Children of about four to six want a skateboard that they can carry, push and steer themselves. Full-size boards are too long, heavy and high for them. We need a mini skateboard for paved paths and playgrounds. The child stands on it, pushes with one foot, leans to turn, and treads on the tail to lift the nose and swing it round. It needs no brake.

It must grip a shoe and run quietly. Parents should be able to replace worn trucks and bearings with common skateboard spares.

We make toys and sports goods. Our own shops and regular suppliers cover wood pressing, metal casting, turning, welding, sheet-metal and wire work, plastics moulding, painting, plating, standard hardware and assembly.

| Need | Target or limit |
|---|---|
| Yearly volume | 100,000 boards |
| Rider | 20 kg; toy to EN 71-1 |
| Length | 480 mm at most |
| Width over everything | 150 mm at most |
| Standing height above road, between the axles | 90 mm at most |
| Standing width, midway between the axles | 110 mm at least |
| Mass | 1.0 kg at most |
| Foot load midway between the axles | 600 N; no break, nothing touches the road |
| Stamp on the tail | 400 N; no lasting bend |
| Turning by lean alone | Curve of 0.7 m radius or less at 15° of lean, to turn round on a 1.5 m path |
| Truck fixing | Four M5 screws at 41.3 × 63.5 mm |
| Wheel bearings | 8 × 22 × 7 mm |
| Environment | 0 to 40 °C, dust, occasional damp |
| Factory cost | €8 at most, complete |

## Design

## What a small rider does to the board

A 20 kg child weighs about 200 N. Two harder cases set the sizes:

- **Foot in the middle, 600 N.** With the axles 250 mm apart, the deck's bending moment is 600 × 250 / 4 = 37.5 N·m, and each truck takes 300 N.
- **Stamp on the tail, 400 N.** About 75 mm behind the rear axle, this gives 400 × 75 = 30 N·m. The front wheels lift, so the rear truck takes all 400 N. If the board is also tipped sideways, one wheel takes it.

## Options at the brief's limits

| Choice | Option | Result |
|---|---|---|
| Deck | Solid polypropylene plate | At 8 mm it reaches 28 MPa but sags 27 mm. At 10 mm it sags about 14, but cools some (10/6)² = 2.8 times slower than a shell with 6 mm knots. Glass filling cuts the sag at 8 mm to about 7, but the plate then weighs some 0.41 kg against the shell's 0.29, which takes the board past 1.0. Rejected |
| | Pressed plywood, 9 mm | Only 22 MPa, so strong enough. Pressing, routing, sanding, sealing and a separate grip surface work against €8. Rejected |
| | Ribbed shell of glass-filled polypropylene | One moulding includes grip, tail and truck pads. **Chosen** |
| Truck bodies | Die-cast aluminium | Twice the density of glass-filled nylon, and its bores need finishing. Rejected |
| | Moulded glass-filled nylon | Bores and sockets come from the mould. **Chosen** |
| Steering axis | 30° slope | 0.84 m radius; too wide. Rejected |
| | 42° slope | 0.54 m radius. **Chosen** |
| Wheel | 70 mm, at the height limit | Takes 10 mm from a gap of about 9 at full lean, so it rubs. Rejected |
| | 50 mm | Clears. **Chosen** |

## A deep deck with thin walls

The deck is 433 mm long and 127 mm wide. Its plate is 4.5 mm thick, and the pads under the trucks bring it to 12. Two lengthwise ribs, 42 mm apart, arch to 21 mm near midspan, where the bending is greatest. A closed raised border resists twist.

Cells open to the riding face core out these deep sections to walls of about 3 mm. The webs between the cells are 2.4 mm wide at a pitch of about 10.5 mm, and they are also the grip. The tail is 7.5 mm thick and rises at 12°, so a foot can find it and lever the nose up.

I estimate 28 MPa on the rib crests under 600 N, with local peaks near 34. The stamp on the tail puts 35 into the truck pads. Plain polypropylene yields at about 30 and would sag 13 mm, so the deck has 30% of coupled glass fibre. That bears about 80 MPa along the fibres, or 65 at 40 °C, and is some four times as stiff, which leaves about 3 mm of sag. Holes and weld lines are weaker, so it still needs a proof test.

## Turning lean into steer

Each hanger, the part that carries the axle, swings about a line through a ball pivot and an eye round the kingpin. With that line at 42°, tan(steer) = sin 15° × tan 42° = 0.233, or 13.1°. The axles steer in opposite senses, 250 mm apart, so the radius is 125 / 0.233 = 536 mm.

Two polyurethane bushings on the kingpin spring the hanger back. They are 13 and 12 mm high when free, and each is squeezed by 1 mm, about 8%. The eye is 12 mm at its waist round an 8 mm bolt, which leaves 2 mm all round for the tilt. At 22° of swing the hanger's rim meets the cup washer and stops.

## Which way the trucks face

I set the kingpins toward each other, with the front truck turned round on the same hole pattern. Were both trucks set alike, with the kingpin toward the nose, the span would be 222 mm instead of 250, which takes 11% off the deck's bending moment. The price is too high: both axles would swing the same way, so a lean would move the board slantwise and the child would have to change heading with the tail.

## Wheels and axle

Each wheel is 50 × 25 mm, with a soft tyre for quiet running and grip. A spacer between the inner rings keeps the nut from loading the balls sideways, and the nut is set to 0.2 mm of end play.

With 400 N on one wheel, 13 mm outside the hanger, the axle's bending stress is 400 × 13 / 48.4 = 107 MPa at its 7.9 mm section. On the tyre's outer edge the arm is 25.5 mm and the stress 211 MPa. Cold-drawn C10C yields at about 300 and carries that, so the wire mustn't be bought annealed.

## Materials and processes

At 100,000 boards a year, moulds and press tools pay. Moulds without slides help to hold the price.

| Piece | Material | Process and what it asks |
|---|---|---|
| Deck | PP-GF30 | Injection moulded in one piece, from one end so that most fibres lie lengthwise; draft, even walls |
| Baseplate | PA6-GF30 | Injection moulded; every room draws square to the pad |
| Hanger | PA6-GF30 | Moulded round the axle; pockets in thick webs |
| Axle | Steel C10C | Cut from wire, ends reduced, threads and knurl rolled, zinc plated |
| Bushings, pivot cup | TPU | Injection moulded; slight taper |
| Hub | PP | Injection moulded; a bearing seat from each half |
| Tyre | TPU, 80 Shore A | Moulded over the hub, keyed through its holes |
| Cup washer | Steel DC01 | Blanked, cupped, trimmed, pierced, zinc plated |
| Axle washer | Steel DC01 | Pierced and blanked in one stroke, zinc plated |
| Spacer | Steel S235 | Cut from tube, zinc plated |

Bought parts are 608 bearings, ISO 4014 M8 × 50 kingpins, ISO 10642 M5 × 25 screws, and M8 and M5 lock nuts.

## Order of assembly

1. Mould the hangers round the axles and the tyres round the hubs.
2. Press the kingpin into the baseplate from the deck side, then push in the pivot cup.
3. Add the barrel bushing, hanger, cone bushing, cup washer and nut; set the squeeze.
4. Screw both trucks to the deck, kingpins toward each other.
5. Press one bearing into each wheel, drop in the spacer, and press in the second.
6. Fit washer, wheel, washer and nut to each axle end; set the play.

## Check against the brief

| Target | Verdict |
|---|---|
| 100,000 a year | To be tested: an estimated 40 s deck cycle needs 1,110 hours on one mould |
| 20 kg rider, EN 71-1 | To be tested |
| Length | Met: 433 mm |
| Width over everything | Met: 136 mm, over the axle ends |
| Standing height | Met: 80 mm between the axles; the raised tail's tip is higher, at about 91 mm |
| Standing width | Met: 125 mm midway between the axles |
| Mass | Met by calculation: 0.94 kg |
| 600 N in the middle | To be tested: local peaks near 34 MPa by estimate, against about 65 at 40 °C. Nothing should touch the road: 3 mm of sag leaves some 6 of the 9 under the kingpins |
| 400 N on the tail | To be tested: 35 MPa by estimate, against about 65 at 40 °C, even if the baseplate shares none of the bending |
| Turning by lean | Met by calculation: 0.54 m |
| Truck fixing | Met: 41.3 × 63.5 mm, M5 |
| Bearings | Met: two 608 in each wheel |
| Shoe grip, quiet running | To be tested, also wet: the waffle is bare, hard plastic, and needs a grip sheet if shoes slip |
| Environment | To be tested: steel is plated or blackened, but blackening keeps out little damp, and the bearings are shielded, not sealed against water. If they rust, plated screws and sealed 608s must replace them |
| €8 | Not costed, which must be done from piece prices and assembly time before release; the one-piece deck, nylon trucks, slide-free moulds and standard hardware serve it |

Both foot loads must be tried on moulded decks at 0 and at 40 °C, because glass-filled plastic gives little warning before it cracks. The nylon hangers and baseplates bear these loads too. Their stresses still have to be worked out, against the lower strength of damp nylon, and they belong in the same trial.

A 20 kg child may reach only 14 to 15° of lean before the board tips, which a trial must settle. At 14° the radius is still 125 / (sin 14° × tan 42°) = 574 mm.

Other weak spots stay open:

- The kingpin tips clear the road by only 9 mm. If they catch on rough paving, the wheels must grow; 55 mm would add 2.5.
- Thick knots remain at the screw bosses and the tail's root, and sink lines may show on the underside.
- The moulded bearing seats are nominally 0.2 mm tight, and their scatter needs checking.
- The bearings have slight play on the axle. The outer one overhangs its plain land by 2 mm, because the thread must run out before the nut.
- Wear can bare glass fibres on the deck, which may itch. If a wear trial shows any, the riding face must be covered.

design.py (build123d, millimetres) builds the pieces and their assembly, and ends with product, the parts list, where each made piece names the folder of its shop programs. Its other words: bodies: what moves as one, the first standing still; joins: how the copies of a body hold; joints: a tree, each at 0 in the pose drawn; stops: copies that meet at the end of a range; springs: their two ends; order: each copy with the way it comes from, and how far; show: about six seconds of the product at work; carries: the load of its use; yearly: how many are made in a year; spec: the ratings, loads, sizes and flows of such a product.

FILE: design.py
"""X runs along the axles, +Y to the nose."""
from itertools import accumulate
from math import atan2, cos, degrees, dist, isclose, radians, sin, tan

from build123d import *


DRAFT, PIN_DRAFT = 1, 0.6

# Deck: z = 0 is the riding face, y = 0 lies midway between the trucks; outlines are right halves
NOSE_Y, TAIL_Y, DECK_W = 211, -222, 127
NOSE_R, NOSE_ANGLE, FORE_R = 36, 24, 270
AFT_CORNERS = [(DECK_W / 2, -19, 1150), (39, -218.5, 16), (0, TAIL_Y - 1, 150)]  # x, y, radius
DECK_T, TAIL_T, RIDING_R, UNDER_R = 4.5, 7.5, 3, 1.2
KICK, KICK_Y, KICK_R = 12, -168, 60
PAD_H = 12
PAD = [(0.5, 84, -198, 188), (DECK_T - 0.2, 90, -188.5, 193), (6.5, 78, -182.5, 184), (PAD_H, 64, -175, 175)]  # height, width, ends
PAD_BLENDS = [(PAD[2][0], 15), (PAD_H, 4)]  # height, radius
HOLLOW_Y, HOLLOW_RUN, HOLLOW_W, HOLLOW_SLOPE, BLEND_R = 118, 48, 31, 35, 1.5
BORDER = [(0, 64), (24, 62), (39, 55.5), (46, 45), (47.5, 30), (46.5, 0), (44, -30), (41, -46), (33, -54.5), (18, -58), (0, -58.5)]
BORDER_OUT = [(DECK_T - 0.3, 9.5, 5), (8.5, 5.7, 3.5), (PAD_H - 0.9, 2.8, 2), (PAD_H, 0.7, 0.7)]  # height, growth across and along
BORDER_IN = [(DECK_T - 0.2, -8.5, -4.5), (8.5, -5.7, -3.2), (PAD_H - 0.9, -3, -1.8), (PAD_H + 0.2, -0.7, -0.5)]
SCOOP_Y, SCOOP_R, SCOOP_DEPTH = (59.5, -55.5), 15, 4.5
RIB_X, RIB_RUN, RIB_CREST_R, RIB_SLOPE = 21, 122, 4, 13
RIB_H, RIB_ARCH_R, RIB_END_R = 21, 380, 21  # the arch follows the bending under the rider
POCKET_MIDDLE = [(-8.5, 48, 2), (-9.5, 34, 40), (-5, 20.5, 3), (5, 20.5, 3), (9.5, 34, 40), (8.5, 48, 2)]  # across, back from the kick, radius
POCKET_SIDE = [(33.5, 5.5, 2), (30.5, 45.5, 2), (19.5, 46.5, 2), (19, 31, 50), (14.5, 18.5, 2), (23, 14.5, 40)]
POCKET_FLOOR, POCKET_SLOPE, POCKET_BLEND = 5, 20, 1

# Waffle grip on the riding face, whose cells core the deck out to an even wall
DECK_WALL, TAIL_CORE, WAFFLE_RIM, WAFFLE_RIB, DECK_BOSS_D = 3, 2.5, 4.5, 2.4, 14
WAFFLE_X, WAFFLE_PAIRS = RIB_X / 2, 5  # ribs along the deck, spaced so that a column of cells lies in each arched rib
WAFFLE_ROWS = 6  # from screw to screw
PAD_CORE = [(-2, 90, -188, 191), (PAD_H - DECK_WALL, 61, -173.5, 174)]
BORDER_CORE_OUT = [(1, 8.5, 3.5), (PAD_H - DECK_WALL - 0.5, 1, 0.4)]
BORDER_CORE_IN = [(BORDER_IN[0][0] - DECK_WALL, -7, -2.5), (PAD_H - DECK_WALL + 0.2, -0.5, 0)]

# Truck: z = 0 on the pad, y = 0 amid the four holes, +Y toward the kingpin
TRUCK_Y = 111
HOLES_X, HOLES_Y, SCREW_HOLE = 41.3, 63.5, 5.5  # old-school skateboard truck pattern, M5
EYE_Y, EYE_Z, RAKE = 9, 34, 6
AXLE_BACK, AXLE_UP = 22, 11  # from the eye: square to the kingpin, and along it
SWING_SLOPE, PIVOT_REACH, SWING = 42, 36.5, 22

# Baseplate
LOBE_W, LOBE_H, WAIST_W, END_ANGLE, SPOT_D = 17, 6.5, 28, 6, 15
ARM_L, KINGPIN_ARM, PIVOT_ARM = 26, 34, 40  # length, and angles to the board's axis
SEAT_D, SEAT_LIP, SEAT_FOOT_D, FOOT_Y = 28, 2, 32, 11.4
GUSSET_ANGLES, GUSSET_L, GUSSET = (35, 69), 9, [(0, 20.5, 5), (12, 13, 3)]  # height, reach, width
TOWER = [(LOBE_H, -39, 20, 5, -5.5, 10.5), (13.5, -32.5, 12.5, 8.5, -6.5, 11)]  # height; the back, its half width and corner; the front, its half width
TOWER_TOP, TOWER_H, TOWER_TILT = (-11.5, 11.2, 9.7, 11.2, 11.2), 13, 10
HEAD_POCKET, KINGPIN_HOLE = 12.85, 8.1  # tight on the ISO 4014 M8 head, close on its shank
HEAD_BOSS_D, BOSS_RIB, CORE_D = 18.5, 1.6, 23
WALL, BACK_RIM, SCREW_BOSS_D, SOCKET_BOSS_D = 3, 2.5, 13, 20
TOWER_CORES = [(6.5, 4.5, 11, -23.5, -31.5), (12.5, 2.5, 8, -25.5, -29.2)]  # depth, width, an arc's end and middle

# Pivot: heights from the ball's centre
BALL_D, BALL_PLAY, SOCKET_D, MOUTH_D, MOUTH_H = 10, 0.3, 15.5, 20.4, 15.5
CUP_D, CUP_TOP, CUP_FLOOR, CUP_R, CUP_FLARE = 15.9, 3, -7, 4, 19

# Hanger: origin amid the axle, z up the pivot stem
HANGER_W, TUBE_D, TUBE_CHAMFER, EDGE_R = 62, 17, 0.8, 1.5
FRAME_Y, FRAME_R, FRAME_ANGLE, FRAME_RIM, LEG_R, POCKET_Y, POCKET_R = 23.5, 15.5, 27, 4, 6, 8.3, 2
FRAME_TOP, FRAME_RISE = 0.5, 2
WEB_W, WEB_T, WEB_ROOT_W, WEB_ROOT_T, WEB_DEPTH, WEB_END_DEPTH = 60, 16, 20, 12, 16.5, 5.5
EYE_T, EYE_D, FLOOR_T, SEAT_DEPTH, SEAT_RING_D = 4, 12, 5, 2, 23
WEB_POCKET_W, WEB_POCKET_Y, FLOOR_POCKET_L, AXLE_SKIN = 9.4, 1.3, 16, 2.5
STEM_ROOT_D, STEM_RIB = 11.2, 4
STEM_BORE, STEM_BORE_TOP = 5, -8
LEG_CORE, LEG_CORE_X, LEG_CORE_Y = (3.2, 4.4, 1), 21.3, 6.5

# Bushings, cup washer and kingpin
BUSH_D, BUSH_TIP_D, BUSH_BORE, BUSH_CHAMFER, BARREL_H, CONE_H, PRELOAD = 19, 17, 8.2, 0.4, 12, 11, 1
SEAT_FLARE = 15
CAP_D, CAP_T, CAP_H, CAP_R, CAP_HOLE = 23, 1, 3.2, 2, 8.4
KINGPIN_TIP = 24.5
KINGPIN_L, KINGPIN_THREAD = 50, 22  # ISO 4014 M8, plain through baseplate, barrel bushing and eye

# Axle and wheels
AXLE_L = 136
AXLE_D, NECK_D, THREAD_L, TIP, KNURL_L = 7.9, 7.1, 12, 0.8, 40  # the lands, once plated, slip through bearings 608
WHEEL_D, WHEEL_W, SHOULDER_R, CROWN, SEAM, DISH, HUB_D = 50, 25, 7.5, 3, 0.1, 1.5, 26
HUB_SEAT, HUB_LEAD, HUB_BORE, HUB_WEB = 21.8, 0.4, 18.5, 3  # the seat's size is its mean
RIM_D, RIM_W, RIM_T, KEY_D, KEYS = 39, 13, 2, 3, 8
BEARING_BORE, BEARING_D, BEARING_W, INNER_RING_D, SHIELD_BORE = 8, 22, 7, 12.5, 13  # bearing 608
SPACER_D, SPACER_WALL, SPACER_L = 10, 0.8, 10
WASHER_D, WASHER_HOLE, WASHER_T, END_PLAY = 12, 8.2, 1, 0.2

# Fasteners
M8, M5 = (8, 13, 6.8, 9.2), (5, 8, 4.7, 6.2)  # ISO 7040: thread, across flats, height of the hexagon, height overall
M8_PITCH, BOLT_HEAD_H = 1.25, 5.3  # ISO 4014 M8
SCREW_L, SCREW_HEAD_D, SCREW_KEY, SCREW_SUNK = 25, 11.2, 3, 0.2  # ISO 10642 M5

# Places in the truck
HOLES = [(x * HOLES_X / 2, y * HOLES_Y / 2) for y in (-1, 1) for x in (-1, 1)]
SCREWS = [(x, y + end) for end in (-TRUCK_Y, TRUCK_Y) for x, y in HOLES]
SCOOPS = [(0, y, PAD_H + SCOOP_R - SCOOP_DEPTH) for y in SCOOP_Y]
EYE = Pos(0, EYE_Y, EYE_Z) * Rot(RAKE, 0, 0)
SWING_AXIS = Vector(0, cos(radians(SWING_SLOPE)), sin(radians(SWING_SLOPE)))
BALL = EYE.position - SWING_AXIS * PIVOT_REACH
STEM = (EYE * Pos(0, -AXLE_BACK, AXLE_UP)).position - BALL
PIVOT = Pos(BALL) * Rot(-degrees(atan2(STEM.Y, STEM.Z)), 0, 0)
HANGER = PIVOT * Pos(0, 0, STEM.length)
SEAT_Z, CAP_Z, HEAD_Z = -EYE_T / 2 - BARREL_H, EYE_T / 2 + CONE_H, KINGPIN_TIP - KINGPIN_L
WHEEL_X = HANGER_W / 2 + WASHER_T + BEARING_W + SPACER_L / 2
ON_BASE = (Align.CENTER, Align.CENTER, Align.MIN)


def slope(angle):
    return tan(radians(angle))


def whole(half):
    """A closed outline from its right half."""
    return half + [(-x, *rest) for x, *rest in half[-2:0:-1]]


def rounded(*corners):
    """A polygon from its corners (x, y, and a fillet if any)."""
    with BuildSketch(mode=Mode.PRIVATE) as polygon:
        Polygon(*[tuple(c[:2]) for c in corners], align=None)
        for x, y, *radius in corners:
            if radius:
                fillet(polygon.vertices().sort_by_distance((x, y, 0))[0], *radius)
    return polygon.sketch


def turned(*corners):
    """A solid of revolution about Z, from the corners (radius, z, and a fillet if any) of its section."""
    with BuildPart() as solid:
        with BuildSketch(Plane.XZ):
            add(rounded(*corners))
        revolve(axis=Axis.Z)
    return solid.part


def border_face(z, across, along):
    """The face inside the line of the raised border, grown across and along the deck."""
    line = whole(BORDER)
    steps = [0, *accumulate(dist(a, b) for a, b in zip(line, line[1:] + line[:1]))]
    points = [Vector(x * (1 + across / max(BORDER)[0]), y * (1 + along / BORDER[0][1]), z) for x, y in line]
    return Face(Wire([Edge.make_spline(points, periodic=True, parameters=steps)]))


def kick_line(z, y):
    """A line along the deck at height z, which turns into the tail at y."""
    end = TAIL_Y - 40
    return [(NOSE_Y + 40, z), (y, z), (end, z - (y - end) * slope(KICK))]


def deck_side(under, tail_under, top):
    """The deck from the side: the underside's heights amidships and on the tail, and the height of the face opposite."""
    under_y = KICK_Y - (tail_under / cos(radians(KICK)) - under) / slope(KICK)
    with BuildSketch(Plane.YZ) as side:
        Polygon(*kick_line(under, under_y), *kick_line(top, KICK_Y)[::-1], align=None)
        fillet(side.vertices().filter_by_position(Axis.X, TAIL_Y, NOSE_Y), KICK_R)
    return side.sketch


def spine(rows, blends=()):
    """The round-ended body that carries both truck pads."""
    with BuildPart() as body:
        for z, width, back, front in rows:
            with BuildSketch(Plane.XY.offset(z)), Locations((0, (back + front) / 2)):
                SlotOverall(front - back, width, rotation=90)
        loft(ruled=True)
        for z, radius in blends:
            fillet(body.edges().filter_by_position(Axis.Z, z - 0.01, z + 0.01), radius)
    return body.part


def deck_rib(wall=0):
    """A round-topped rib, arched along the deck, whose ends run out into the pads; with a wall, the room inside it."""
    crest_r, foot = RIB_CREST_R - wall, RIB_H - RIB_END_R + 0.5
    peak = RIB_H - RIB_CREST_R + crest_r / sin(radians(RIB_SLOPE))
    half_w, sweep = (peak - foot) * slope(RIB_SLOPE), degrees(RIB_RUN / 2 / RIB_ARCH_R)
    arch = Axis((0, 0, RIB_H - RIB_ARCH_R), (1, 0, 0))
    with BuildPart() as rib:
        with BuildSketch(Plane.XZ):
            add(rounded((-half_w, foot), (half_w, foot), (0, peak, crest_r)))
        revolve(axis=arch, revolution_arc=sweep)
        revolve(rib.faces().sort_by(Axis.Y)[0], Axis(Vector(0, 0, RIB_ARCH_R - RIB_END_R).rotate(Axis.X, sweep) + arch.position, arch.direction), 60)
        split(bisect_by=Plane.XY.offset(DECK_T - wall - 1))
        mirror(about=Plane.XZ)
    return rib.part


def lattice_rib(x, y, across, along):
    """One rib of the waffle, with these sizes at the riding face."""
    with BuildPart() as rib:
        with Locations((x, y)):
            Box(across, along, 2 * RIB_H)
        draft(rib.faces().filter_by(Axis.Z, reverse=True), Plane.XY, -PIN_DRAFT)
    return rib.part


def waffle_cells(outline):
    """The room inside the deck's underside, divided by a lattice of ribs that stand level with the riding face."""
    field, rib, pitch = offset(outline, -WAFFLE_RIM), deck_rib(DECK_WALL), HOLES_Y / WAFFLE_ROWS
    rows = [n * pitch for n in range(int(TAIL_Y / pitch), int(NOSE_Y / pitch) + 1)]
    floor, grown = DECK_T - DECK_WALL, DECK_WALL * slope(45 - HOLLOW_SLOPE / 2)
    with BuildPart() as cells:
        # Plate, pads, border and arched ribs, each one wall smaller
        extrude(deck_side(floor, TAIL_CORE, -TAIL_T), DECK_W, both=True)
        add(spine(PAD_CORE))
        with BuildSketch(Plane.XY.offset(PAD_H - DECK_WALL)), Locations((0, -HOLLOW_Y), (0, HOLLOW_Y)):
            SlotCenterToCenter(HOLLOW_RUN, HOLLOW_W + 2 * grown, rotation=90)
        extrude(amount=DECK_T - PAD_H, taper=HOLLOW_SLOPE, mode=Mode.SUBTRACT)
        loft([border_face(*row) for row in BORDER_CORE_OUT])
        loft([border_face(*row) for row in BORDER_CORE_IN], mode=Mode.SUBTRACT)
        with Locations(*SCOOPS):
            Sphere(SCOOP_R + DECK_WALL, rotation=(0, 90, 0), mode=Mode.SUBTRACT)
        with Locations((-RIB_X, 0), (RIB_X, 0)):
            add(rib)
        extrude(Pos(0, 0, -RIB_H) * field, 2 * RIB_H, mode=Mode.INTERSECT)
        # A boss round each screw, ribs across, and ribs along as far as they keep clear of the rim
        with Locations(*[(x, y, -1) for x, y in SCREWS]):
            Cone(DECK_BOSS_D / 2, DECK_BOSS_D / 2 + PAD_H * slope(DRAFT), PAD_H, align=ON_BASE, mode=Mode.SUBTRACT)
        bars = [(0, y, DECK_W, WAFFLE_RIB) for y in rows]
        for x in [(n + 0.5) * WAFFLE_X for n in range(-WAFFLE_PAIRS, WAFFLE_PAIRS)]:
            run = [y for y in rows if field.face().is_inside((abs(x) + WAFFLE_X / 3, y))]
            bars.append((x, (run[0] + run[-1]) / 2, WAFFLE_RIB, run[-1] - run[0]))
        add([lattice_rib(*bar) for bar in bars], mode=Mode.SUBTRACT)
    return cells.part


def make_deck():
    """Pads, border and ribs are a shell, cored from the riding face by the cells of its waffle grip."""
    tail = Plane(Pos(0, KICK_Y, 0) * Rot(KICK, 0, 0))
    tip = NOSE_Y + NOSE_R / sin(radians(NOSE_ANGLE)) - NOSE_R
    outline = rounded(*whole([(0, tip, NOSE_R), (DECK_W / 2, tip - DECK_W / 2 / slope(NOSE_ANGLE), FORE_R), *AFT_CORNERS]))
    rib, cells = deck_rib(), waffle_cells(outline)
    with BuildPart() as deck:
        # Plate with its kicktail and rounded rim
        extrude(deck_side(DECK_T, TAIL_T, 0), DECK_W, both=True)
        extrude(outline, amount=30, both=True, mode=Mode.INTERSECT)
        for up, radius in ((-1, RIDING_R), (1, UNDER_R)):
            rim = ShapeList(e for f in deck.faces() if f.normal_at().Z * up > 0.9 for e in f.edges())
            fillet(rim.filter_by(Axis.X, reverse=True), radius)
        # Spine that carries both truck pads, with a hollow under each truck
        add(spine(PAD, PAD_BLENDS))
        with BuildSketch(Plane.XY.offset(PAD_H)), Locations((0, -HOLLOW_Y), (0, HOLLOW_Y)):
            SlotCenterToCenter(HOLLOW_RUN, HOLLOW_W, rotation=90)
        extrude(amount=DECK_T - PAD_H, taper=HOLLOW_SLOPE, mode=Mode.SUBTRACT)
        fillet([e for e in deck.edges(Select.LAST) if isclose(e.bounding_box().size.Z, 0, abs_tol=0.01) and abs(e.center().X) < RIB_X], BLEND_R)
        # Three pockets in the tail
        with BuildSketch(tail.offset(POCKET_FLOOR)):
            for corners, hand in ((POCKET_MIDDLE, 1), (POCKET_SIDE, 1), (POCKET_SIDE[::-1], -1)):
                add(rounded(*[(hand * x, -y, radius) for x, y, radius in corners]))
        extrude(amount=TAIL_T, dir=tail.z_dir, taper=-POCKET_SLOPE, mode=Mode.SUBTRACT)
        floors = deck.faces().filter_by(tail).filter_by(lambda f: abs(tail.to_local_coords(f.center()).Z - POCKET_FLOOR) < 0.01)
        fillet(floors.edges(), POCKET_BLEND)
        # Raised border, the sunk panel inside it, a scoop at each end, and two ribs
        loft([border_face(*row) for row in BORDER_OUT])
        loft([border_face(*row) for row in BORDER_IN], mode=Mode.SUBTRACT)
        with Locations(*SCOOPS):
            Sphere(SCOOP_R, rotation=(0, 90, 0), mode=Mode.SUBTRACT)
        with Locations((-RIB_X, 0), (RIB_X, 0)):
            add(rib)
        # Countersunk holes for ISO 10642 M5
        sink = SCREW_HEAD_D / 2 + SCREW_SUNK
        with Locations(*SCREWS):
            Cone(sink, SCREW_HOLE / 2, sink - SCREW_HOLE / 2, align=ON_BASE, mode=Mode.SUBTRACT)
        with Locations(*[(x, y, sink - SCREW_HOLE / 2) for x, y in SCREWS]):
            Cone(SCREW_HOLE / 2, SCREW_HOLE / 2 + PAD_H * slope(DRAFT), PAD_H, align=ON_BASE, mode=Mode.SUBTRACT)
        # Waffle grip
        add(cells, mode=Mode.SUBTRACT)
    return deck.part


def baseplate_plan():
    """Four lobes, joined at the waist and across the pivot's end."""
    with BuildSketch() as plan:
        for (x, y), angle in zip(HOLES, (-PIVOT_ARM, PIVOT_ARM, 180 + KINGPIN_ARM, 180 - KINGPIN_ARM)):
            SlotArc(Edge.make_line((x, y), Vector(x, y) + Vector(0, ARM_L).rotate(Axis.Z, angle)), LOBE_W)
        Rectangle(WAIST_W, HOLES_Y / 2)
        with BuildLine():
            x, y, _ = Vector(HOLES[1]) + Vector(0, -LOBE_W / 2).rotate(Axis.Z, -END_ANGLE)
            end = RadiusArc((-x, y), (x, y), x / sin(radians(END_ANGLE)))
            Polyline(end @ 1, (0, 0), end @ 0)
        make_face()
        fillet([v for v in plan.vertices() if isclose(abs(v.X), WAIST_W / 2) and abs(v.Y) < HOLES_Y / 4], LOBE_W / 2)
    return plan.sketch


def cup_section(d):
    """The outside of the pivot cup, or of its socket."""
    return [(0, CUP_FLOOR), (d / 2 - (CUP_TOP - CUP_FLOOR) * slope(DRAFT), CUP_FLOOR, CUP_R), (d / 2, CUP_TOP)]


def kingpin_cores():
    """The rooms in the kingpin tower. They draw straight down: bore and pocket fit all round at their tops, and open downward on one side."""
    boss_end = Plane.XY.offset((EYE * Pos(0, 0, HEAD_Z - BOLT_HEAD_H)).position.Z)
    with BuildPart() as room:
        # Round the head's boss, which six ribs tie to the tower
        with BuildSketch(boss_end), Locations((0, FOOT_Y)):
            Circle(CORE_D / 2)
            Circle(HEAD_BOSS_D / 2, mode=Mode.SUBTRACT)
            for angle in (0, 60, 120):
                Rectangle(BOSS_RIB, CORE_D, rotation=angle, mode=Mode.SUBTRACT)
        extrude(amount=SEAT_Z - HEAD_Z + BOLT_HEAD_H, taper=PIN_DRAFT)
        split(bisect_by=Plane(EYE).offset(SEAT_Z - BACK_RIM), keep=Keep.BOTTOM)
        with BuildSketch(boss_end), Locations((0, FOOT_Y)):
            Circle(CORE_D / 2)
        extrude(amount=-boss_end.origin.Z, taper=-DRAFT)
    with BuildPart() as pocket:
        for lean in (RAKE, -PIN_DRAFT):
            with BuildSketch(Plane(EYE).offset(HEAD_Z)):
                RegularPolygon(HEAD_POCKET / 2, 6, major_radius=False, rotation=30)
            extrude(amount=BOLT_HEAD_H + 1, dir=Vector(0, 0, -1).rotate(Axis.X, lean))
        relief = (SEAT_Z - HEAD_Z) * slope(RAKE + PIN_DRAFT) / 2
        with BuildSketch(Plane(EYE).offset(SEAT_Z)):
            Circle(KINGPIN_HOLE / 2)
        with BuildSketch(Plane(EYE).offset(HEAD_Z)), Locations((0, -relief)):
            Circle(KINGPIN_HOLE / 2 + relief)
        loft()
    return [room.part, pocket.part]


def tower_section(back, back_x, corner, front, front_x):
    return rounded((-back_x, back, corner), (back_x, back, corner), (front_x, front, front_x - 0.5), (-front_x, front, front_x - 0.5))

def make_baseplate():
    plan, cores = baseplate_plan(), kingpin_cores()
    socket = Pos(BALL) * turned(*cup_section(SOCKET_D), (MOUTH_D / 2, MOUTH_H), (0, MOUTH_H))
    with BuildPart() as gusset:
        for z, reach, width in GUSSET:
            with BuildSketch(Plane.XY.offset(z)), Locations((0, reach - GUSSET_L / 2)):
                SlotOverall(GUSSET_L, width, rotation=90)
        loft()
    with BuildPart() as plate:
        extrude(plan, LOBE_H, taper=DRAFT)
        # Kingpin tower with its gussets
        with BuildSketch(), Locations((0, FOOT_Y)):
            Circle(SEAT_FOOT_D / 2)
        with BuildSketch(Plane(EYE).offset(SEAT_Z + SEAT_LIP)):
            Circle(SEAT_D / 2)
        loft()
        fillet(plate.faces().sort_by(Axis.Z)[-1].edges(), EDGE_R)
        with Locations(*[Pos(0, FOOT_Y, LOBE_H) * Rot(0, 0, hand * angle) for angle in GUSSET_ANGLES for hand in (-1, 1)]):
            add(gusset.part)
        # Pivot tower, which sweeps down to the plate's end and is scalloped round two nuts
        for z, *sizes in TOWER:
            with BuildSketch(Plane.XY.offset(z)):
                add(tower_section(*sizes))
        with BuildSketch(Plane(Pos(BALL) * Pos(0, 0, TOWER_H) * Rot(-TOWER_TILT, 0, 0))):
            add(tower_section(*TOWER_TOP))
        loft()
        with BuildSketch(Plane.XY.offset(LOBE_H)), Locations(*HOLES[:2]):
            Circle(SPOT_D / 2)
        extrude(amount=TOWER_H, taper=-3 * DRAFT, mode=Mode.SUBTRACT)
        # Pivot socket, kingpin pocket, the barrel bushing's seat, and screw holes
        add([socket, *cores], mode=Mode.SUBTRACT)
        with BuildSketch(Plane(EYE).offset(SEAT_Z)):
            Circle(BUSH_D / 2)
        extrude(amount=SEAT_LIP, taper=-SEAT_FLARE, mode=Mode.SUBTRACT)
        with Locations(*HOLES):
            Cone(SCREW_HOLE / 2, SCREW_HOLE / 2 + LOBE_H * slope(DRAFT), LOBE_H, align=ON_BASE, mode=Mode.SUBTRACT)
        # The back is cored out between its rim and the bosses
        with BuildSketch():
            offset(plan, -BACK_RIM)
            for d, places in ((SCREW_BOSS_D, HOLES), (SEAT_FOOT_D, [(0, FOOT_Y)]), (SOCKET_BOSS_D, [(0, BALL.Y)])):
                with Locations(*places):
                    Circle(d / 2, mode=Mode.SUBTRACT)
        extrude(amount=LOBE_H - WALL, taper=DRAFT, mode=Mode.SUBTRACT)
        for depth, width, x, y, middle in TOWER_CORES:
            with BuildSketch():
                SlotArc(Edge.make_three_point_arc((-x, y), (0, middle), (x, y)), width)
            extrude(amount=depth, dir=(0, 0, 1), taper=DRAFT, mode=Mode.SUBTRACT)
    return plate.part


def frame_outline(radius):
    """A triangle from the axle to a round tip about the eye."""
    tip = FRAME_Y + radius / sin(radians(FRAME_ANGLE))
    return rounded((-tip * slope(FRAME_ANGLE), 0), (tip * slope(FRAME_ANGLE), 0), (0, tip, radius))

def hanger_cores(eye):
    """The pockets on the hanger's deck side."""
    root = Plane.XY.offset(-WEB_DEPTH)
    with BuildSketch() as stem_and_rib:
        Circle(STEM_ROOT_D / 2)
        Rectangle(STEM_RIB, 2 * FRAME_Y)
    with BuildPart() as cores:
        # Under the frame's floor
        with BuildSketch(root):
            add(frame_outline(FRAME_R - WALL))
            Rectangle(HANGER_W, 2 * FLOOR_POCKET_L, mode=Mode.INTERSECT)
            with Locations((0, eye.origin.Y)):
                Circle(BUSH_D / 2 + WALL + 0.5, mode=Mode.SUBTRACT)
            add(stem_and_rib.sketch, mode=Mode.SUBTRACT)
        extrude(amount=WEB_DEPTH, taper=DRAFT)
        split(bisect_by=eye.offset(FLOOR_T / 2 - WALL), keep=Keep.BOTTOM)
        # In the web and the frame's legs
        with BuildSketch(root):
            with Locations((0, WEB_POCKET_Y)):
                Rectangle(HANGER_W + 2, WEB_POCKET_W)
            add(stem_and_rib.sketch, mode=Mode.SUBTRACT)
        extrude(amount=WEB_DEPTH - AXLE_D / 2 - AXLE_SKIN, taper=DRAFT)
        with BuildSketch(root), Locations((-LEG_CORE_X, LEG_CORE_Y), (LEG_CORE_X, LEG_CORE_Y)):
            RectangleRounded(*LEG_CORE)
        extrude(amount=WEB_DEPTH - WALL, taper=DRAFT)
    return cores.part


def make_hanger():
    eye, r, half = Plane(HANGER.inverse() * EYE), TUBE_D / 2, WEB_W / 2
    cores, far = hanger_cores(eye), FRAME_Y + FRAME_R + 1
    top = Plane.XY.offset(WALL)
    with BuildPart() as pocket:
        with BuildSketch(top) as opening:
            add(frame_outline(FRAME_R - FRAME_RIM))
            split(bisect_by=Plane.XZ.offset(-POCKET_Y), keep=Keep.BOTTOM)
            fillet(opening.vertices().group_by(Axis.Y)[0], POCKET_R)
        extrude(amount=-WEB_DEPTH - WALL, taper=DRAFT)
        split(bisect_by=eye.offset(FLOOR_T / 2))
    with BuildPart() as hanger:
        # Frame and web: the plan, trimmed from the side and from the front
        with BuildSketch(top) as plan:
            add(frame_outline(FRAME_R))
            Rectangle(WEB_W, WEB_T)
            fillet([v for v in plan.vertices() if isclose(v.Y, WEB_T / 2) and abs(v.X) < half - 1], LEG_R)
        extrude(amount=-WEB_DEPTH - WALL, taper=DRAFT)
        with BuildSketch(Plane.YZ):
            rise = [(y, FRAME_TOP + (y - r) * slope(FRAME_RISE)) for y in (far, -r)]
            Polygon((-WEB_ROOT_T / 2, -WEB_DEPTH), (far, -WEB_DEPTH), *rise, align=None)
        extrude(amount=HANGER_W, both=True, mode=Mode.INTERSECT)
        with BuildSketch(Plane.XZ):
            Polygon(*whole([(0, -WEB_DEPTH), (WEB_ROOT_W / 2, -WEB_DEPTH), (half, -WEB_END_DEPTH), (half, r), (0, r)]), align=None)
        extrude(amount=far, both=True, mode=Mode.INTERSECT)
        split(bisect_by=eye.offset(-FLOOR_T / 2))
        add(pocket.part, mode=Mode.SUBTRACT)
        rim = max(hanger.faces(), key=lambda f: f.normal_at().Z)
        fillet([e for e in rim.edges() if e.center().Y > 0 and abs(e.center().X) < half - 0.5], EDGE_R)
        # Axle tube
        with BuildSketch() as tube:
            Rectangle(HANGER_W, r, align=(Align.CENTER, Align.MIN))
            chamfer(tube.vertices().group_by(Axis.Y)[-1], TUBE_CHAMFER)
        revolve(axis=Axis.X)
        # Pivot stem with its ball end, cored from the tip
        with Locations((0, 0, -STEM.length)):
            Sphere(BALL_D / 2)
            Cone(BALL_D / 2, BALL_D / 2 + STEM.length * slope(DRAFT), STEM.length, align=ON_BASE)
        with BuildSketch(Plane.XY.offset(-STEM.length - BALL_D / 2)):
            Circle(STEM_BORE / 2)
        extrude(amount=STEM.length + BALL_D / 2 + STEM_BORE_TOP, taper=PIN_DRAFT, mode=Mode.SUBTRACT)
        add(cores, mode=Mode.SUBTRACT)
        # Two seats centre the hanger on its bushings; the waisted eye stays clear of the kingpin at full swing
        for side in (1, -1):
            with BuildSketch(eye.offset(side * (EYE_T / 2 + SEAT_DEPTH))):
                Circle(SEAT_RING_D / 2)
            extrude(amount=-side * SEAT_DEPTH, taper=-SEAT_FLARE)
            with BuildSketch(eye.offset(side * EYE_T / 2)):
                Circle(BUSH_D / 2)
            extrude(amount=side * WALL, taper=-SEAT_FLARE, mode=Mode.SUBTRACT)
            with BuildSketch(eye):
                Circle(EYE_D / 2)
            extrude(amount=side * EYE_T / 2, taper=-SEAT_FLARE, mode=Mode.SUBTRACT)
        # The room of the axle
        Cylinder(AXLE_D / 2, HANGER_W, rotation=(0, 90, 0), mode=Mode.SUBTRACT)
    return hanger.part


def make_axle():
    """M8 at both ends; the plain lands take bearings 608, and the middle, drawn plain, is knurled for the hanger."""
    end, r = AXLE_L / 2, M8[0] / 2
    neck = end - THREAD_L - M8_PITCH
    half = [(AXLE_D / 2, neck - TIP), (NECK_D / 2, neck), (NECK_D / 2, end - THREAD_L), (r, end - THREAD_L), (r, end - TIP), (r - TIP, end), (0, end)]
    return turned(*[(x, -z) for x, z in half[::-1]], *half)


def make_pivot_cup():
    """A flared bowl in which the hanger's ball end swings. It is tight in its socket, and the ball holds it down."""
    bowl, floor = (BALL_D + BALL_PLAY) / 2, -BALL_D / 2
    flank = lambda z: bowl / cos(radians(CUP_FLARE)) + (z - floor - bowl) * slope(CUP_FLARE)
    return turned(*cup_section(CUP_D), (flank(CUP_TOP), CUP_TOP), (flank(floor), floor, bowl - 0.1), (0, floor))


def bushing(height, tip_d):
    """Polyurethane of 80 Shore A, drawn at its free height, wide end on z = 0; the kingpin nut squeezes it by PRELOAD."""
    top, bore, c = height + PRELOAD, BUSH_BORE / 2, BUSH_CHAMFER
    return turned((bore + top * slope(DRAFT), 0), (BUSH_D / 2 - c, 0), (BUSH_D / 2, c), (tip_d / 2, top - c), (tip_d / 2 - c, top), (bore, top))


def make_barrel_bushing():
    return bushing(BARREL_H, BUSH_D - 2 * BARREL_H * slope(DRAFT))


def make_cone_bushing():
    return bushing(CONE_H, BUSH_TIP_D)


def make_cup_washer():
    r = CAP_D / 2
    return turned((CAP_HOLE / 2, 0), (r, 0, CAP_R + CAP_T), (r, CAP_H), (r - CAP_T, CAP_H), (r - CAP_T, CAP_T, CAP_R), (CAP_HOLE / 2, CAP_T))


def make_hub():
    """Two press seats for bearings 608, which the axle's washers and nut also keep in, and a keyed rim inside the tyre."""
    w, web, rim, lean = WHEEL_W / 2, HUB_WEB / 2, RIM_W / 2, slope(DRAFT)
    inner, taper = RIM_D / 2 - RIM_T, BEARING_W / 2 * slope(PIN_DRAFT)
    half = [(HUB_BORE / 2, 0), (HUB_BORE / 2 + SPACER_L / 2 * lean, SPACER_L / 2), (HUB_SEAT / 2 - taper, SPACER_L / 2),
            (HUB_SEAT / 2 + taper, w - HUB_LEAD), (BEARING_D / 2 + HUB_LEAD, w), (HUB_D / 2, w), (HUB_D / 2 + w * lean, web),
            (inner - rim * lean, web), (inner, rim), (RIM_D / 2 - rim * lean, rim), (RIM_D / 2, 0)]
    with BuildPart() as hub:
        add(turned(*half, *[(r, -z) for r, z in half[-2:0:-1]]))
        with PolarLocations((HUB_D / 2 + inner) / 2, KEYS):
            Hole(KEY_D / 2)
    return hub.part


def make_tyre():
    r, w = WHEEL_D / 2, WHEEL_W / 2
    half = [(HUB_D / 2, w - DISH), (HUB_D / 2 + 1, w - DISH), (HUB_D / 2 + 1 + DISH, w, 2), (r - w * slope(CROWN), w, SHOULDER_R), (r - SEAM, SEAM)]
    with BuildPart() as tyre:
        add(turned(*half, (r, 0), *[(x, -z, *size) for x, z, *size in half[::-1]]))
        add(make_hub(), mode=Mode.SUBTRACT)
    return tyre.part


def ring(bore, outside, height):
    with BuildPart() as piece:
        with BuildSketch():
            Circle(outside / 2)
            Circle(bore / 2, mode=Mode.SUBTRACT)
        extrude(amount=height)
    return piece.part


def make_spacer():
    return ring(SPACER_D - 2 * SPACER_WALL, SPACER_D, SPACER_L)


def make_axle_washer():
    return ring(WASHER_HOLE, WASHER_D, WASHER_T)


def make_inner_ring():
    return ring(BEARING_BORE, INNER_RING_D, BEARING_W)


def make_outer_ring():
    with BuildPart() as outer:
        add(ring(SHIELD_BORE, BEARING_D, BEARING_W))
        chamfer(outer.edges().filter_by(GeomType.CIRCLE).group_by(SortBy.RADIUS)[-1], 0.3)
    return outer.part


def hexagon(flats, height):
    """A nut's or bolt head's hexagon, with its corners chamfered."""
    with BuildPart() as head:
        with BuildSketch():
            RegularPolygon(flats / 2, 6, major_radius=False)
        extrude(amount=height)
        r, cut = flats / 2, flats / 16
        add(turned((0, 0), (r - 0.05, 0), (r * 1.2, cut), (r * 1.2, height - cut), (r - 0.05, height), (0, height)), mode=Mode.INTERSECT)
    return head.part


def make_lock_nut(thread, flats, hexagon_h, height):
    with BuildPart() as nut:
        add(hexagon(flats, hexagon_h))
        Cylinder(flats * 0.47, height, align=ON_BASE)
        chamfer(nut.edges().sort_by(Axis.Z)[-1], flats / 14)
        Hole(thread / 2)
    return nut.part


def make_kingpin():
    with BuildPart() as bolt:
        add(hexagon(M8[1], BOLT_HEAD_H))
        Cylinder(M8[0] / 2, KINGPIN_L, align=(Align.CENTER, Align.CENTER, Align.MAX))
        chamfer(bolt.edges().sort_by(Axis.Z)[0], 0.6)
    return bolt.part


def make_screw():
    r, head = M5[0] / 2, SCREW_HEAD_D / 2
    with BuildPart() as screw:
        add(turned((0, 0), (head, 0), (r, r - head), (r, 0.5 - SCREW_L), (r - 0.5, -SCREW_L), (0, -SCREW_L)))
        with BuildSketch():
            RegularPolygon(SCREW_KEY / 2, 6, major_radius=False)
        extrude(amount=-2, mode=Mode.SUBTRACT)
    return screw.part


TAIL_RISE = (KICK_Y - TAIL_Y - RIDING_R) * slope(KICK)
REST_Y = NOSE_Y - RIDING_R
REST = degrees(atan2(TAIL_RISE, REST_Y - TAIL_Y - RIDING_R))
BOARD = Pos(0, 0, REST_Y * sin(radians(REST))) * Rot(-REST, 0, 0)
# The kingpins face each other, so a lean swings the axles in opposite senses and the board runs in a curve
TRUCKS = [BOARD * Pos(0, y, PAD_H) * Rot(0, 0, turn) for y, turn in ((-TRUCK_Y, 0), (TRUCK_Y, 180))]
# Middle of each wheel, z pointing outward
WHEELS = [truck * HANGER * Rot(0, 90 * side, 0) * Pos(0, 0, WHEEL_X) for truck in TRUCKS for side in (-1, 1)]
BEARING_Z = (-SPACER_L / 2 - BEARING_W, SPACER_L / 2)
WASHER_Z = (BEARING_Z[0] - WASHER_T, BEARING_Z[1] + BEARING_W)
FLIP = Rot(180, 0, 0)

if __name__ == "__main__":
    baseplate, hanger, axle, pivot_cup = make_baseplate(), make_hanger(), make_axle(), make_pivot_cup()
    barrel, cone, cup_washer, kingpin = make_barrel_bushing(), make_cone_bushing(), make_cup_washer(), make_kingpin()
    hub, tyre, spacer, axle_washer = make_hub(), make_tyre(), make_spacer(), make_axle_washer()
    inner_ring, outer_ring, screw = make_inner_ring(), make_outer_ring(), make_screw()
    nut_m8, nut_m5 = make_lock_nut(*M8), make_lock_nut(*M5)
    assembly = Compound(children=[
        BOARD * make_deck(),  # Deck-1
        *[t * baseplate for t in TRUCKS],  # Baseplate
        *[t * Pos(BALL) * pivot_cup for t in TRUCKS],  # Pivot cup
        *[t * HANGER * hanger for t in TRUCKS],  # Hanger
        *[t * HANGER * Rot(0, 90, 0) * axle for t in TRUCKS],  # Axle
        *[t * EYE * Pos(0, 0, HEAD_Z) * FLIP * Rot(0, 0, 30) * kingpin for t in TRUCKS],  # Kingpin
        *[t * EYE * Pos(0, 0, SEAT_Z - PRELOAD / 2) * barrel for t in TRUCKS],  # Barrel bushing
        *[t * EYE * Pos(0, 0, (EYE_T - PRELOAD) / 2) * cone for t in TRUCKS],  # Cone bushing
        *[t * EYE * Pos(0, 0, CAP_Z + CAP_T) * FLIP * cup_washer for t in TRUCKS],  # Cup washer
        *[t * EYE * Pos(0, 0, CAP_Z + CAP_T) * Rot(0, 0, 15) * nut_m8 for t in TRUCKS],  # Kingpin nut
        *[t * Pos(x, y, SCREW_SUNK - PAD_H) * FLIP * screw for t in TRUCKS for x, y in HOLES],  # Mounting screw
        *[t * Pos(x, y, LOBE_H) * nut_m5 for t in TRUCKS for x, y in HOLES],  # Mounting nut
        *[w * hub for w in WHEELS],  # Hub
        *[w * tyre for w in WHEELS],  # Tyre
        *[w * Pos(0, 0, z) * outer_ring for w in WHEELS for z in BEARING_Z],  # Bearing outer ring
        *[w * Pos(0, 0, z) * inner_ring for w in WHEELS for z in BEARING_Z],  # Bearing inner ring
        *[w * Pos(0, 0, -SPACER_L / 2) * spacer for w in WHEELS],  # Spacer
        *[w * Pos(0, 0, z) * axle_washer for w in WHEELS for z in WASHER_Z],  # Axle washer
        *[w * Pos(0, 0, WASHER_Z[1] + WASHER_T + END_PLAY) * nut_m8 for w in WHEELS],  # Axle nut
    ])


def copies(piece, index, count=1):
    """The names of a piece's copies on one truck or wheel."""
    return [f"{piece}-{index * count + n + 1}" for n in range(count)]


def way(place, direction=(0, 0, 1)):
    """A direction of a place, in the product's frame."""
    return (place * Pos(direction)).position - place.position


def truck_steps(t):
    """A truck is built aside, then screwed to the deck."""
    up, kingpin = way(TRUCKS[t]), way(TRUCKS[t] * EYE)
    return [
        {"group": f"{ENDS[t]} hanger", "steps": [{"put": copies("Axle", t)}, {"put": copies("Hanger", t), "from": [1, 0, 0], "travel": AXLE_L}]},
        {"group": f"{ENDS[t]} truck", "steps": [
            {"put": copies("Baseplate", t)},
            {"put": copies("Kingpin", t), "from": -kingpin, "travel": 65},
            {"put": copies("Pivot cup", t), "from": up, "travel": 25},
            {"put": copies("Barrel bushing", t), "from": kingpin, "travel": 45},
            {"put": [f"@{ENDS[t]} hanger"], "from": kingpin, "travel": 55},
            *[{"put": copies(piece, t), "from": kingpin, "travel": 30} for piece in ("Cone bushing", "Cup washer", "Kingpin nut")]]},
        {"put": [f"@{ENDS[t]} truck"], "from": up, "travel": 30},
        {"put": copies("Mounting screw", t, 4), "from": -up, "travel": 30},
        {"put": copies("Mounting nut", t, 4), "from": up, "travel": 12},
    ]


def wheel_steps(w):
    """A wheel takes its bearings and spacer, then goes on its axle between two washers."""
    out, name = way(WHEELS[w]), WHEEL_NAMES[w]
    inside, outside = zip(copies("Bearing outer ring", w, 2), copies("Bearing inner ring", w, 2))
    washers = copies("Axle washer", w, 2)
    return [
        {"group": name, "steps": [
            {"put": copies("Hub", w)},
            {"put": copies("Tyre", w), "from": out, "travel": 30},
            {"put": inside, "from": -out, "travel": 15},
            {"put": copies("Spacer", w), "from": out, "travel": 25},
            {"put": outside, "from": out, "travel": 15}]},
        *[{"put": put, "from": out, "travel": 45} for put in (washers[:1], [f"@{name}"], washers[1:], copies("Axle nut", w))],
    ]


ENDS = ("rear", "front")
WHEEL_NAMES = ("rear left wheel", "rear right wheel", "front right wheel", "front left wheel")  # the front truck is turned round
RIDER_N = 200  # a rider of 20 kg, the EN 71-1 toy class
SHOW_SWING = 18

product = {
    "name": "Mini cruiser skateboard",
    "yearly": 100000,
    "pieces": {
        "Deck": {"folder": "deck", "material": "PP-GF30", "finish": "#f00c1c plastic"},
        "Baseplate": {"folder": "baseplate", "material": "PA6-GF30", "finish": "black plastic"},
        "Pivot cup": {"folder": "pivot_cup", "material": "TPU", "finish": "black plastic"},
        "Hanger": {"folder": "hanger", "material": "PA6-GF30", "finish": "black plastic"},
        "Axle": {"folder": "axle", "material": "cold-heading steel C10C", "finish": "zinc steel"},
        "Barrel bushing": {"folder": "barrel_bushing", "material": "TPU", "finish": "black plastic"},
        "Cone bushing": {"folder": "cone_bushing", "material": "TPU", "finish": "black plastic"},
        "Cup washer": {"folder": "cup_washer", "material": "steel DC01", "finish": "zinc steel"},
        "Hub": {"folder": "hub", "material": "PP", "finish": "black plastic"},
        "Tyre": {"folder": "tyre", "material": "TPU", "finish": "#b8141f plastic"},
        "Spacer": {"folder": "spacer", "material": "mild steel S235", "finish": "zinc steel"},
        "Axle washer": {"folder": "axle_washer", "material": "steel DC01", "finish": "zinc steel"},
        "Kingpin": {"bought": f"hexagon bolt ISO 4014 M8x{KINGPIN_L} class 8.8", "finish": "zinc steel", "material": "bolt steel 23MnB4",
                    "threads": [{"male": True, "d": M8[0], "pitch": M8_PITCH, "from": [0, 0, KINGPIN_THREAD - KINGPIN_L], "to": [0, 0, -KINGPIN_L]}]},
        "Kingpin nut": {"bought": "ISO7040 M8", "finish": "zinc steel"},
        "Axle nut": {"bought": "ISO7040 M8", "finish": "zinc steel"},
        "Mounting screw": {"bought": f"ISO10642 M5x{SCREW_L}", "finish": "blackened steel"},
        "Mounting nut": {"bought": "ISO7040 M5", "finish": "zinc steel"},
        "Bearing outer ring": {"bought": "BEARING 608", "finish": "blackened steel", "grams": 8},
        "Bearing inner ring": {"bought": "BEARING 608"},
    },
    "bodies": {
        "deck": ["Deck-1"],
        **{f"{end} hanger": copies("Hanger", t) + copies("Axle", t) + copies("Spacer", t, 2) + copies("Axle nut", t, 2)
           + copies("Axle washer", t, 4) + copies("Bearing inner ring", t, 4) for t, end in enumerate(ENDS)},
        **{name: copies("Tyre", w) + copies("Hub", w) + copies("Bearing outer ring", w, 2) for w, name in enumerate(WHEEL_NAMES)},
    },
    "joins": [
        *[[f"Hanger-{t}", f"Axle-{t}", "overmould"] for t in (1, 2)],
        *[[f"{piece}-{t}", f"Baseplate-{t}", "press"] for piece in ("Pivot cup", "Kingpin") for t in (1, 2)],
        *[[f"Tyre-{w}", f"Hub-{w}", "overmould"] for w in (1, 2, 3, 4)],
        *[[outer, f"Hub-{w + 1}", "press"] for w in range(4) for outer in copies("Bearing outer ring", w, 2)],
    ],
    "joints": [
        # The hanger swings about the line through its ball and its eye; the bushings spring it back, and harden until its rim meets the cup washer
        *[{"name": f"{end} steer", "type": "hinge", "on": "deck", "moves": f"{end} hanger", "at": (truck * PIVOT).position,
           "axis": way(truck, SWING_AXIS), "range": [-SWING, SWING]}
          for t, (end, truck) in enumerate(zip(ENDS, TRUCKS))],
        *[{"name": name, "type": "hinge", "on": f"{ENDS[w // 2]} hanger", "moves": name, "at": wheel.position, "axis": [1, 0, 0]}
          for w, (name, wheel) in enumerate(zip(WHEEL_NAMES, WHEELS))],
    ],
    "springs": [{"copy": f"{bushing}-{t + 1}", "from": ["deck", (truck * EYE * Pos(0, 0, far)).position],
                 "to": [f"{ENDS[t]} hanger", (truck * EYE * Pos(0, 0, near)).position]}
                for t, truck in enumerate(TRUCKS) for bushing, far, near in (("Barrel bushing", SEAT_Z, -EYE_T / 2), ("Cone bushing", CAP_Z, EYE_T / 2))],
    "stops": [{"joint": f"{end} steer", "at": angle, "between": [f"Hanger-{t + 1}", f"Cup washer-{t + 1}"]}
              for t, end in enumerate(ENDS) for angle in (-SWING, SWING)],
    "order": [{"put": ["Deck-1"]}, *truck_steps(0), *truck_steps(1), *[step for w in range(4) for step in wheel_steps(w)]],
    "show": [{"move": {"rear steer": lean, "front steer": -lean, **{name: turn for name in WHEEL_NAMES}}, "seconds": seconds, "steady": True}
             for lean, turn, seconds in ((SHOW_SWING, 180, 1.5), (-SHOW_SWING, 540, 3), (0, 720, 1.5))],
    "carries": [{"on": ["Deck-1"], "newtons": RIDER_N}, {"on": [f"Tyre-{w}" for w in (1, 2, 3, 4)], "newtons": RIDER_N}],
    "spec": {"size": [AXLE_L, NOSE_Y - TAIL_Y, None], "grams": 945},
}
